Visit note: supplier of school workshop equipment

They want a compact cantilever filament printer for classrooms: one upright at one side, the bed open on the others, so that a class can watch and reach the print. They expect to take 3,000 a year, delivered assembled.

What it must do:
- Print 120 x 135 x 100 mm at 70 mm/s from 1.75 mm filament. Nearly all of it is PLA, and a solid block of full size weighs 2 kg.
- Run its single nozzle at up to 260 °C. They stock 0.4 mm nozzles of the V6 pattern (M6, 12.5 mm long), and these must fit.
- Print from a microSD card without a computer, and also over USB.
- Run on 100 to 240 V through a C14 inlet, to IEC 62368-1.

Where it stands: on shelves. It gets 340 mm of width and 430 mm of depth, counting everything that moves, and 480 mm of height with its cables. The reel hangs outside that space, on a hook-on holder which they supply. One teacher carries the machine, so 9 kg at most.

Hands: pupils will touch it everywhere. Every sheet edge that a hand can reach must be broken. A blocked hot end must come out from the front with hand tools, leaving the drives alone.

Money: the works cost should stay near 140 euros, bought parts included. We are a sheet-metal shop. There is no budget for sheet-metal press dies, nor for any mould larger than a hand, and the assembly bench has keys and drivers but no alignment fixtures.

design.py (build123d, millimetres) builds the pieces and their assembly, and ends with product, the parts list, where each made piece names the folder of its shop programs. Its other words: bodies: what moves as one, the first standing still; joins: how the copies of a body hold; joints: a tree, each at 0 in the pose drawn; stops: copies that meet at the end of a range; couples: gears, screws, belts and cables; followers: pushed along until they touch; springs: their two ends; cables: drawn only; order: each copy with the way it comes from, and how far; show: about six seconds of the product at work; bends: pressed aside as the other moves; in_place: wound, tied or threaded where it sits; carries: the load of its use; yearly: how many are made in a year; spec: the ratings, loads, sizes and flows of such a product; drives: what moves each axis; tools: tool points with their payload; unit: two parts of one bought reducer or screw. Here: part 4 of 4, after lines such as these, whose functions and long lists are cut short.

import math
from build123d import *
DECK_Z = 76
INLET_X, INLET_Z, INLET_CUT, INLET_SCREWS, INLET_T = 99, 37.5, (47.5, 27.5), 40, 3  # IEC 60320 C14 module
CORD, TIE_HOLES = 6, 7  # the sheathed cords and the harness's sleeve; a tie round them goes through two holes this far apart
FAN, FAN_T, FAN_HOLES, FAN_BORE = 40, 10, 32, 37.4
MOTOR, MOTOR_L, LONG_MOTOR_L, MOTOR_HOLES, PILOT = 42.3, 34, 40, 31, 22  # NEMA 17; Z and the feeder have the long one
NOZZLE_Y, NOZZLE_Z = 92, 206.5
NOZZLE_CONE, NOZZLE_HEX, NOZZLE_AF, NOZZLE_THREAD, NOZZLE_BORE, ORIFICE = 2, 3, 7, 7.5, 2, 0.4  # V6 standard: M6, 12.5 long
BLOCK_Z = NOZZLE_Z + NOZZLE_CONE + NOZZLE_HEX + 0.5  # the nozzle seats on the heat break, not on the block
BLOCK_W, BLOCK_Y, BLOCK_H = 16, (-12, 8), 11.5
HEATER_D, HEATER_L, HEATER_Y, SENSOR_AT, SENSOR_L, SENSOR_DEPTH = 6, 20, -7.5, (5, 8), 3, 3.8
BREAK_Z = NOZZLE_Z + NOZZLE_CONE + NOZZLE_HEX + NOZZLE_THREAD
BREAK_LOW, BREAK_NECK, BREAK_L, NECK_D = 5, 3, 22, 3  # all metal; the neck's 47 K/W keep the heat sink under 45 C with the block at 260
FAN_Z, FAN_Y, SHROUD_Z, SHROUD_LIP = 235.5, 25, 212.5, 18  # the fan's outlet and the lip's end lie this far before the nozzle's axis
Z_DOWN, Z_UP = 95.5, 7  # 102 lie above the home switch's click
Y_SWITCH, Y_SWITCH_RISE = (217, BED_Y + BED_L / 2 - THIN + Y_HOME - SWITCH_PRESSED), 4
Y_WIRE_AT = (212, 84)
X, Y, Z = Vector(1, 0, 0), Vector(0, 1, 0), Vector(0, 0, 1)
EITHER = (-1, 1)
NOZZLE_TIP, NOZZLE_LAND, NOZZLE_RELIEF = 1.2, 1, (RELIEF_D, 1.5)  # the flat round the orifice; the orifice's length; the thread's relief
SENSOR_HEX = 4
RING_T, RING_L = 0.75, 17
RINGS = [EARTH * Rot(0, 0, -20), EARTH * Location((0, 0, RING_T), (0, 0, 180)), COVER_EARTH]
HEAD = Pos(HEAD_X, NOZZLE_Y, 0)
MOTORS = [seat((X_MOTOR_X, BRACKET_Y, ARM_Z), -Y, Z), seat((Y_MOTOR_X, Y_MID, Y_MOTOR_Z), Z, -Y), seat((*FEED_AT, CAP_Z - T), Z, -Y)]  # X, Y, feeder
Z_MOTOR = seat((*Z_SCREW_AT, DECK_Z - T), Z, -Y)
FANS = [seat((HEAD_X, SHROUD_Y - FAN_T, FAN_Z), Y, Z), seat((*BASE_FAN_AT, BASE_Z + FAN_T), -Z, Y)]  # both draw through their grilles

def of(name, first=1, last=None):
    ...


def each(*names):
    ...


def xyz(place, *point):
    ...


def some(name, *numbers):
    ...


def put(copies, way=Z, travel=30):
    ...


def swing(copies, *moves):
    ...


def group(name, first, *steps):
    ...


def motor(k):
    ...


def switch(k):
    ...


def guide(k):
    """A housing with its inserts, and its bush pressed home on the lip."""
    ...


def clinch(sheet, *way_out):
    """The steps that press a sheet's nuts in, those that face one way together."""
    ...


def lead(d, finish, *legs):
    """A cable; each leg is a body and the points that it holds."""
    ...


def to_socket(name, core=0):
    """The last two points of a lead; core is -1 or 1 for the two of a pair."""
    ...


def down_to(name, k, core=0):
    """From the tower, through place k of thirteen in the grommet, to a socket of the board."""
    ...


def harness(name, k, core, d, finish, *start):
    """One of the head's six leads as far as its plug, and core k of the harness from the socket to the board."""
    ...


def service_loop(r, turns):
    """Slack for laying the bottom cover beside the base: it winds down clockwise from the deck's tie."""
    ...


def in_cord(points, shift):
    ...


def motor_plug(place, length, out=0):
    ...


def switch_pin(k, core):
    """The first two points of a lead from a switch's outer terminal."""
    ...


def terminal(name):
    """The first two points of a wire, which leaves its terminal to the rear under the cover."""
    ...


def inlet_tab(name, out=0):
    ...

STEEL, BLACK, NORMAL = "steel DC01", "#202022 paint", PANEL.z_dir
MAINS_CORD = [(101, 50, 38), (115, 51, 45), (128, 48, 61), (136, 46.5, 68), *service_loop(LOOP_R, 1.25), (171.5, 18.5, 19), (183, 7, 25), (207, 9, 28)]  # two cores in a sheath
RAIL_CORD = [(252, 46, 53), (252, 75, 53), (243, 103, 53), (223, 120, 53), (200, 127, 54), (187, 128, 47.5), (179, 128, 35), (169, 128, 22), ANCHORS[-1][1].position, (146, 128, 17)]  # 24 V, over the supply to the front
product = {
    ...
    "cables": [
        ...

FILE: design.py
        *[cable for core in EITHER for second in [core > 0] for colour in ["red plastic" if second else "black plastic"] for cable in (
            *harness("heater", second, core, 1.5, "white glass fibre", (BLOCK_W / 2 - HEATER_L, HEATER_Y, BLOCK_Z + BLOCK_H / 2), (-16, HEATER_Y, 220), (-17.5, -7, 230), (-17.5, -6, 258), (-18, 1, 270), (-19, 14, 271)),
            *harness("thermistor", 2 + second, core, 1, "white glass fibre", (-BLOCK_W / 2 - SENSOR_HEX, SENSOR_AT[0], BLOCK_Z + SENSOR_AT[1]), (-15.5, 3.5, 222), (-17.5, 2, 230), (-17, 2, 258), (-16.5, 8, 267)),
            *harness("head fan", 4 + second, core, 1.2, colour, (-FAN / 2, FAN_Y + 3, FAN_Z + 12), (-23, FAN_Y + 3, FAN_Z + 15), (-23, FAN_Y + 3, 262), (-19, FAN_Y + 2.5, 267)),
            lead(1.2, colour, ("arm", *switch_pin(0, core), (79 + core, 80, 244), (84 + core, 92, 225)), ("frame", (88 + core, 100, 165), (86 + core, 92, 112), *down_to("X switch", 11 + second, core))),
            lead(1.2, colour, ("frame", *switch_pin(2, core), (20, 74 + core, 98), (55, 62 + core, 96), (72, 60 + core, 96), *down_to("Z switch", 9 + second, core))),
            lead(1.2, colour, ("frame", switch_pin(1, core)[0], (Y_SWITCH[0] - 1 + 6.5 * core, 95, 83), *[(Y_WIRE_AT[0] + core, Y_WIRE_AT[1] + y, z) for y, z in ((4, 82), (0, DECK_Z), (0, 69))],
                               *in_cord([(206, 97, 62), (188, 108, 60), (160, 108, 55), (146, 100, 48), (126, 70, 48), (98, 72, 42)], (0, 0, core)), *to_socket("Y switch", core))),
            lead(1.2, colour, ("frame", xyz(FANS[1], -FAN / 2, core - 8, 2),  # this loop and the next let the bottom cover down far enough to reach their plugs
                               *in_cord([(116, 80, 21.5), (128, 76, 22), (140, 84, 23), (143, 102, 24), (134, 117, 26), (120, 116, 28), (116, 100, 30), (117, 84, 32), (115, 79, 39)], (0, 0, 0.7 * core)),
                               *to_socket("base fan", core))),
            lead(2, colour, ("frame", *terminal("24 V" if second else "0 V"), *in_cord([(252, 15, 36), (252, 18, 48), (252, 30, 53)], (2 * core, 0, 0)), *in_cord(RAIL_CORD, (core, core, 0)),
                             *in_cord([(132, 124, 17), (120, 106, 17), (122, 80, 17), (130, 64, 24), (138, 66, 36), (138, 78, 42)], (core, 0, 0)), *to_socket("supply", core))))],
        lead(CORD, "black plastic", ("frame", *RAIL_CORD)),
        lead(3, "black plastic", ("arm", motor_plug(MOTORS[0], MOTOR_L), motor_plug(MOTORS[0], MOTOR_L, 12), (64, 104, 206)), ("frame", (84, 106, 170), (84, 104, 112), (74, 80, 96), *down_to("X motor", 6.3))),
        lead(3, "black plastic", ("frame", motor_plug(MOTORS[2], LONG_MOTOR_L), motor_plug(MOTORS[2], LONG_MOTOR_L, 12), (22, 103, 298), (15, 106, 200), (20, 102, 115), (55, 72, 102), *down_to("E motor", 7.7))),
        lead(3, "black plastic", ("frame", motor_plug(Z_MOTOR, LONG_MOTOR_L), motor_plug(Z_MOTOR, LONG_MOTOR_L, 10), *to_socket("Z motor"))),
        lead(3, "black plastic", ("frame", motor_plug(MOTORS[1], MOTOR_L), motor_plug(MOTORS[1], MOTOR_L, 3), (167, 116, 39), (158, 119, 37), (149, 112, 35), (144, 100, 33), (132, 84, 33), (110, 72, 32), (75, 74, 36), *to_socket("Y motor"))),
        lead(CORD, "grey plastic", ("frame", *MAINS_CORD)),
        *[lead(2, colour, ("frame", inlet_tab(name), inlet_tab(name, 8), (92, 47, INLET_Z + 3 * core), *in_cord(MAINS_CORD, (0, 0, 1.1 * core)), *bend, *terminal(name)[::-1]))
          for name, colour, core, bend in (("L", "brown plastic", 1, [(215, 13, 29)]), ("N", "blue plastic", -1, [(221, 10, 28), (227, 15, 29)]))],
        lead(2.5, "green plastic", ("frame", inlet_tab("earth"), inlet_tab("earth", 8), (111, 42, 48), (106, 36, 60), (110, 32, 70), xyz(RINGS[0], RING_L, 0, 2.2))),
        lead(2.5, "green plastic", ("frame", xyz(RINGS[1], RING_L, 0, 2.2), (159, 25, 70), *service_loop(12, 2)[3:-3], (139, 30, 22), (148, 38, 27), (161, 42, 30), (179, 38, 32), (196, 18, 36), (220, 8, 37), (235, 11, 34), *terminal("earth")[::-1])),
        lead(2.5, "green plastic", ("frame", xyz(RINGS[2], RING_L, 0, 2.2), (192, 32, 17), (200, 20, 18), (226, 16, 18), (235, 16, 25), *terminal("earth")[::-1])),
    ],
    "order": [  # a guide or clamp hangs on one slack screw until its rod has lined it up; then its other screws go in, and all are tightened
        {"put": each("Base shell")}, put(each("Vented wall"), -X), put(each("End wall"), X),
        *clinch("Base shell", 12 * Y, -80 * Z), *[step for wall, way in (("Vented wall", X), ("End wall", -X)) for step in clinch(wall, 30 * way - 10 * Y, -30 * Z)],
        put(of("Standoff", 1, 4), NORMAL), put(each("Earth stud")), put(of("Idler clinch nut", 1, 2), -Z, 70),
        group("board", "Main board-1", put(of("Motor driver", 1, 4), NORMAL), put(each("Driver heat sink"), NORMAL), put(each("Display", "Reset switch", "Card socket", "USB socket", "Stop button"), NORMAL),
              put(each("Encoder", "Encoder shaft"), NORMAL)),
        put(["@board"], -NORMAL, 110), put(of("Board screw", 1, 4), -NORMAL, 90), put(each("Knob"), NORMAL),
        put(each("Mains inlet", "Inlet pins", "Rocker"), -Y, 40), put(of("Inlet screw", 1, 2), -Y), put(of("Inlet nut", 1, 2), Y),
        put(of("Earth terminal", 1), -Z, 70), put(of("Earth terminal", 2), -Z, 70), put(each("Earth nut"), -Z, 70), put(each("Grommet", "Switch grommet")),
        guide(6), put(["@guide 6"]), put(of("Housing screw", 17, 20), -Z, 70), guide(7), put(["@guide 7"]), put(of("Housing screw", 21), -Z, 70),
        group("Y drive", "Y motor plate-1", *clinch("Y motor plate", -30 * Z), put(motor(2), -Z), put(of("Y motor screw", 1, 4)), put(of("Pulley", 2)), put(of("Pulley screw", 3), -X),
              put(of("Pulley screw", 4), -Y), put(of("Motor spacer", 1, 4))),
        put(["@Y drive"], -Z, 90), put(of("Y drive screw", 1, 4)),
        put(of("Y idler spacer", 1, 2)), put(of("Y idler", 1) + of("Y idler race", 1)), put(of("Y idler", 2) + of("Y idler race", 2)), put(of("Y idler bolt", 1, 2)),
        put(of("Switch spacer", 1, 2)), put(switch(2)), put(of("Y switch screw", 1, 2)),
        group("foot", "Tower foot-1", *clinch("Tower foot", 30 * Z)), put(["@foot"]), put(of("Tray screw", 1, 2)),
        swing(each("Z motor caps", "Z motor stator", "Lead screw", "Lead nut"), -4 * Z, 3 * Y, -70 * Z, -3 * Y, -200 * Z), put(of("Z motor screw", 1, 4)),
        *[step for k in (1, 2) for step in (group(f"Z rod {k}", f"Rod clamp-{k}", put(of("Z rod", k)), put(of("Rod set screw", k), -Y)), put([f"@Z rod {k}"]))],
        put(of("Deck clamp screw", 1, 4), -Z, 70),
        *[guide(k) for k in range(1, 6)],
        group("arm", "Z slide-1", put(["@guide 1"], -Y), put(["@guide 2"], -Y), put(some("Housing screw", 1, 5), Y), put(each("Arm"), Y, 50), put(["@guide 3"], -Y), put(each("Arm screw"), Y)),
        put(["@arm"], Z, 170), swing(of("Housing screw", 2, 4) + of("Housing screw", 6, 8), 12 * Y, 6 * X, 40 * Y), put(of("Arm screw", 2, 4), Y),
        put(of("Nut screw", 1, 4), Z, 130), *[swing(of("Flange lock nut", k) + of("Flange lock nut", k + 2), -20 * Z, 100 * way) for k, way in ((1, -Y), (2, Y))],
        put(of("Stop collar", 1), Z, 45), put(of("Set screw", 1), -Y),
        group("X drive", "Motor bracket-1", *clinch("Motor bracket", -60 * X), put(motor(1), Y), put(of("X motor screw", 1, 4), -Y), put(of("Pulley", 1), -Y), put(of("Pulley screw", 1), X), put(of("Pulley screw", 2), Z, 40),
              put(switch(1), Y), put(of("Switch screw", 1, 2), Y), put(of("Rod clamp", 5, 6), X), put(of("Clamp screw", 1, 4), -X, 60)),
        put(["@X drive"], Y, 50), put(of("Bracket screw", 1, 2), -Y), put(of("Rod clamp", 7, 8), Y), put(some("Clamp screw", 5, 7), X),
        put(each("X idler bolt"), -Y), put(each("X idler spacer"), Y), put(each("X idler", "X idler race"), Y), put(each("Idler nut"), Y),
        group("carriage", "Carriage plate-1", put(of("Sink standoff", 1, 2), -Y), put(["@guide 4"], -Y), put(["@guide 5"], -Y), put(some("Housing screw", 9, 13), Y),
              put(of("Belt post", 1, 2), -Y), put(of("Post screw", 1, 2), -Y)),
        put(["@carriage"], Y, 70), put(of("Stop collar", 2), Y), put(of("X rod", 1, 2), X, 215), put(of("Housing screw", 10, 12) + of("Housing screw", 14, 16), Y), put(some("Clamp screw", 6, 8), X),
        put(of("Rod set screw", 3, 6), Y), put(of("Set screw", 2), Y),
        {"put": each("X belt", "X belt inner end", "X belt outer end"), "in_place": "threaded"}, {"put": of("Belt tie", 1, 4), "in_place": "tied"}, {"put": each("Belt clip"), "in_place": "opened"},
        group("hot end", "Heat sink-1", put(each("Heat break"), -Z), put(each("Heater block"), -Z), put(each("Nozzle"), -Z), put(each("Heater"), -X),
              put(each("Heater screw"), -Z), put(each("Thermistor"), -X), put(of("Tube fitting", 2) + of("Fitting collar", 2))),
        put(of("Sink spacer", 1, 2), Y), put(["@hot end"], Y), put(of("Sink screw", 1, 2), Y),
        group("fan", "Fan shroud-1", put(of("Fan frame", 1) + of("Fan rotor", 1), -Y, 55), put(each("Fan duct"), -Y, 55), put(some("Duct screw", 2, 4), Y)),
        put(["@fan"], Y, 40), put(of("Shroud screw", 1, 2)), put(each("Nozzle guard"), -Z), put(some("Duct screw", 1, 3), Y), put(each("Heater connector")), put(of("Lead connector", 1, 2)), {"put": each("Connector tie"), "in_place": "tied"},
        group("lever", "Feeder lever-1", put(each("Pinch race", "Pinch roller"), X), put(each("Pinch pin")), put(each("Feeder spring"), X)),
        group("plate", "Feeder plate-1", *clinch("Feeder plate", 30 * X)),
        group("fitting", "Feed guide-1", put(each("Tube fitting", "Fitting collar"), X)),
        group("cap", "Tower cap-1", *clinch("Tower cap", -30 * Z), put(of("Rod clamp", 3, 4), -Z), put(some("Cap clamp screw", 1, 4)),
              put(each("Feeder motor caps", "Feeder motor stator", "Feeder motor shaft"), -Z), put(of("Feeder screw", 1, 2)), put(["@plate"]), put(each("Feeder plate screw")),
              put(each("Feed wheel")), put(of("Set screw", 3), -X),
              put(each("Pivot sleeve")), put(["@lever"]), put(each("Pivot screw")), put(each("Spring screw"), X)),
        put(["@cap"], Z, 50), put(each("Small grommet")),
        group("side", "Side panel-1", put(each("Spool bracket"), -X), put(switch(3), X), put(of("Switch screw", 3, 4), X)),
        put(["@side"], -X), put(of("Tower screw", 13, 16), -X),
        put(of("Tower cover", 1), -Y, 40), put(of("Tower cover", 2), Y, 40), put(of("Tower screw", 1, 4), -Y), put(of("Tower screw", 5, 8), Y), put(of("Tower screw", 9, 12), -X),
        put(of("Cap clamp screw", 2, 3)), put(each("Fitting nut")), put(["@fitting"], X),
        group("carrier", "Bed carrier-1", put(of("Rod clamp", 9, 12), -Z), put(some("Clamp screw", 9, 11), -Y), put(some("Clamp screw", 13, 15), Y)),
        put(["@carrier"]), put(of("Y rod", 1, 2), -Y, 240), put(some("Clamp screw", 10, 12), -Y), put(some("Clamp screw", 14, 16), Y), put(of("Housing screw", 22, 24), -Z, 70), put(of("Rod set screw", 7, 10), -Z),
        {"put": each("Y belt"), "in_place": "threaded"}, {"put": of("Belt tie", 5, 6), "in_place": "tied"},
        put(of("Bed spring", 1, 4)), put(each("Bed plate")), put(of("Bed screw", 1, 4)), put(of("Thumbwheel", 1, 4), -Z, 10), put(each("Print mat")),
        *[swing(of("Receptacle", k), 10 * Y, -60 * Z) for k in (1, 2, 3)], {"put": of("Anchor tie", 1, 5) + of("Harness tie", 1, 3), "in_place": "tied"},
        group("bottom", "Bottom cover-1", put(of("Earth stud", 2), -Z), put(of("Earth terminal", 3)), put(of("Earth nut", 2)), put(each("Power supply", "Terminal cover")), put(of("Supply washer", 1, 4), -Z),
              put(of("Supply screw", 1, 4), -Z), put(of("Fan frame", 2) + of("Fan rotor", 2)), put(of("Fan screw", 1, 4), -Z), put(of("Fan nut", 1, 4)), {"put": of("Anchor tie", 6, 7), "in_place": "tied"}),
        put(["@bottom"], -Z, 45), put(of("Cover screw", 1, 3), -Z), put(of("Foot", 1, 4), -Z), put(of("Foot screw", 1, 4), -Z),
    ],
    "show": [
        {"move": {"Z": 0.2 - Z_DOWN, "X": 10, "Y": -40}, "seconds": 1.6},
        {"move": {"X": 95, "feeder": 180}, "seconds": 0.8}, {"move": {"Y": 60, "feeder": 390}, "seconds": 0.9},
        {"move": {"X": 10, "feeder": 570}, "seconds": 0.8}, {"move": {"Y": -40, "feeder": 780}, "seconds": 0.9},
        {"move": {"Z": 0, "X": 0, "Y": 0}, "seconds": 1.4},
    ],
    "carries": [{"on": each("Print mat"), "newtons": 20}],
    "spec": {"grams": 7000, "volts": 230, "watts": 60, "hot": {"Heater-1": 260},
             "flows": [{"of": "molten plastic", "bar": 100, "in": xyz(HEAD, 0, 0, BREAK_Z + BREAK_L - 1), "out": xyz(HEAD, 0, 0, NOZZLE_Z + NOZZLE_LAND / 2), "bore": ORIFICE}]},
}
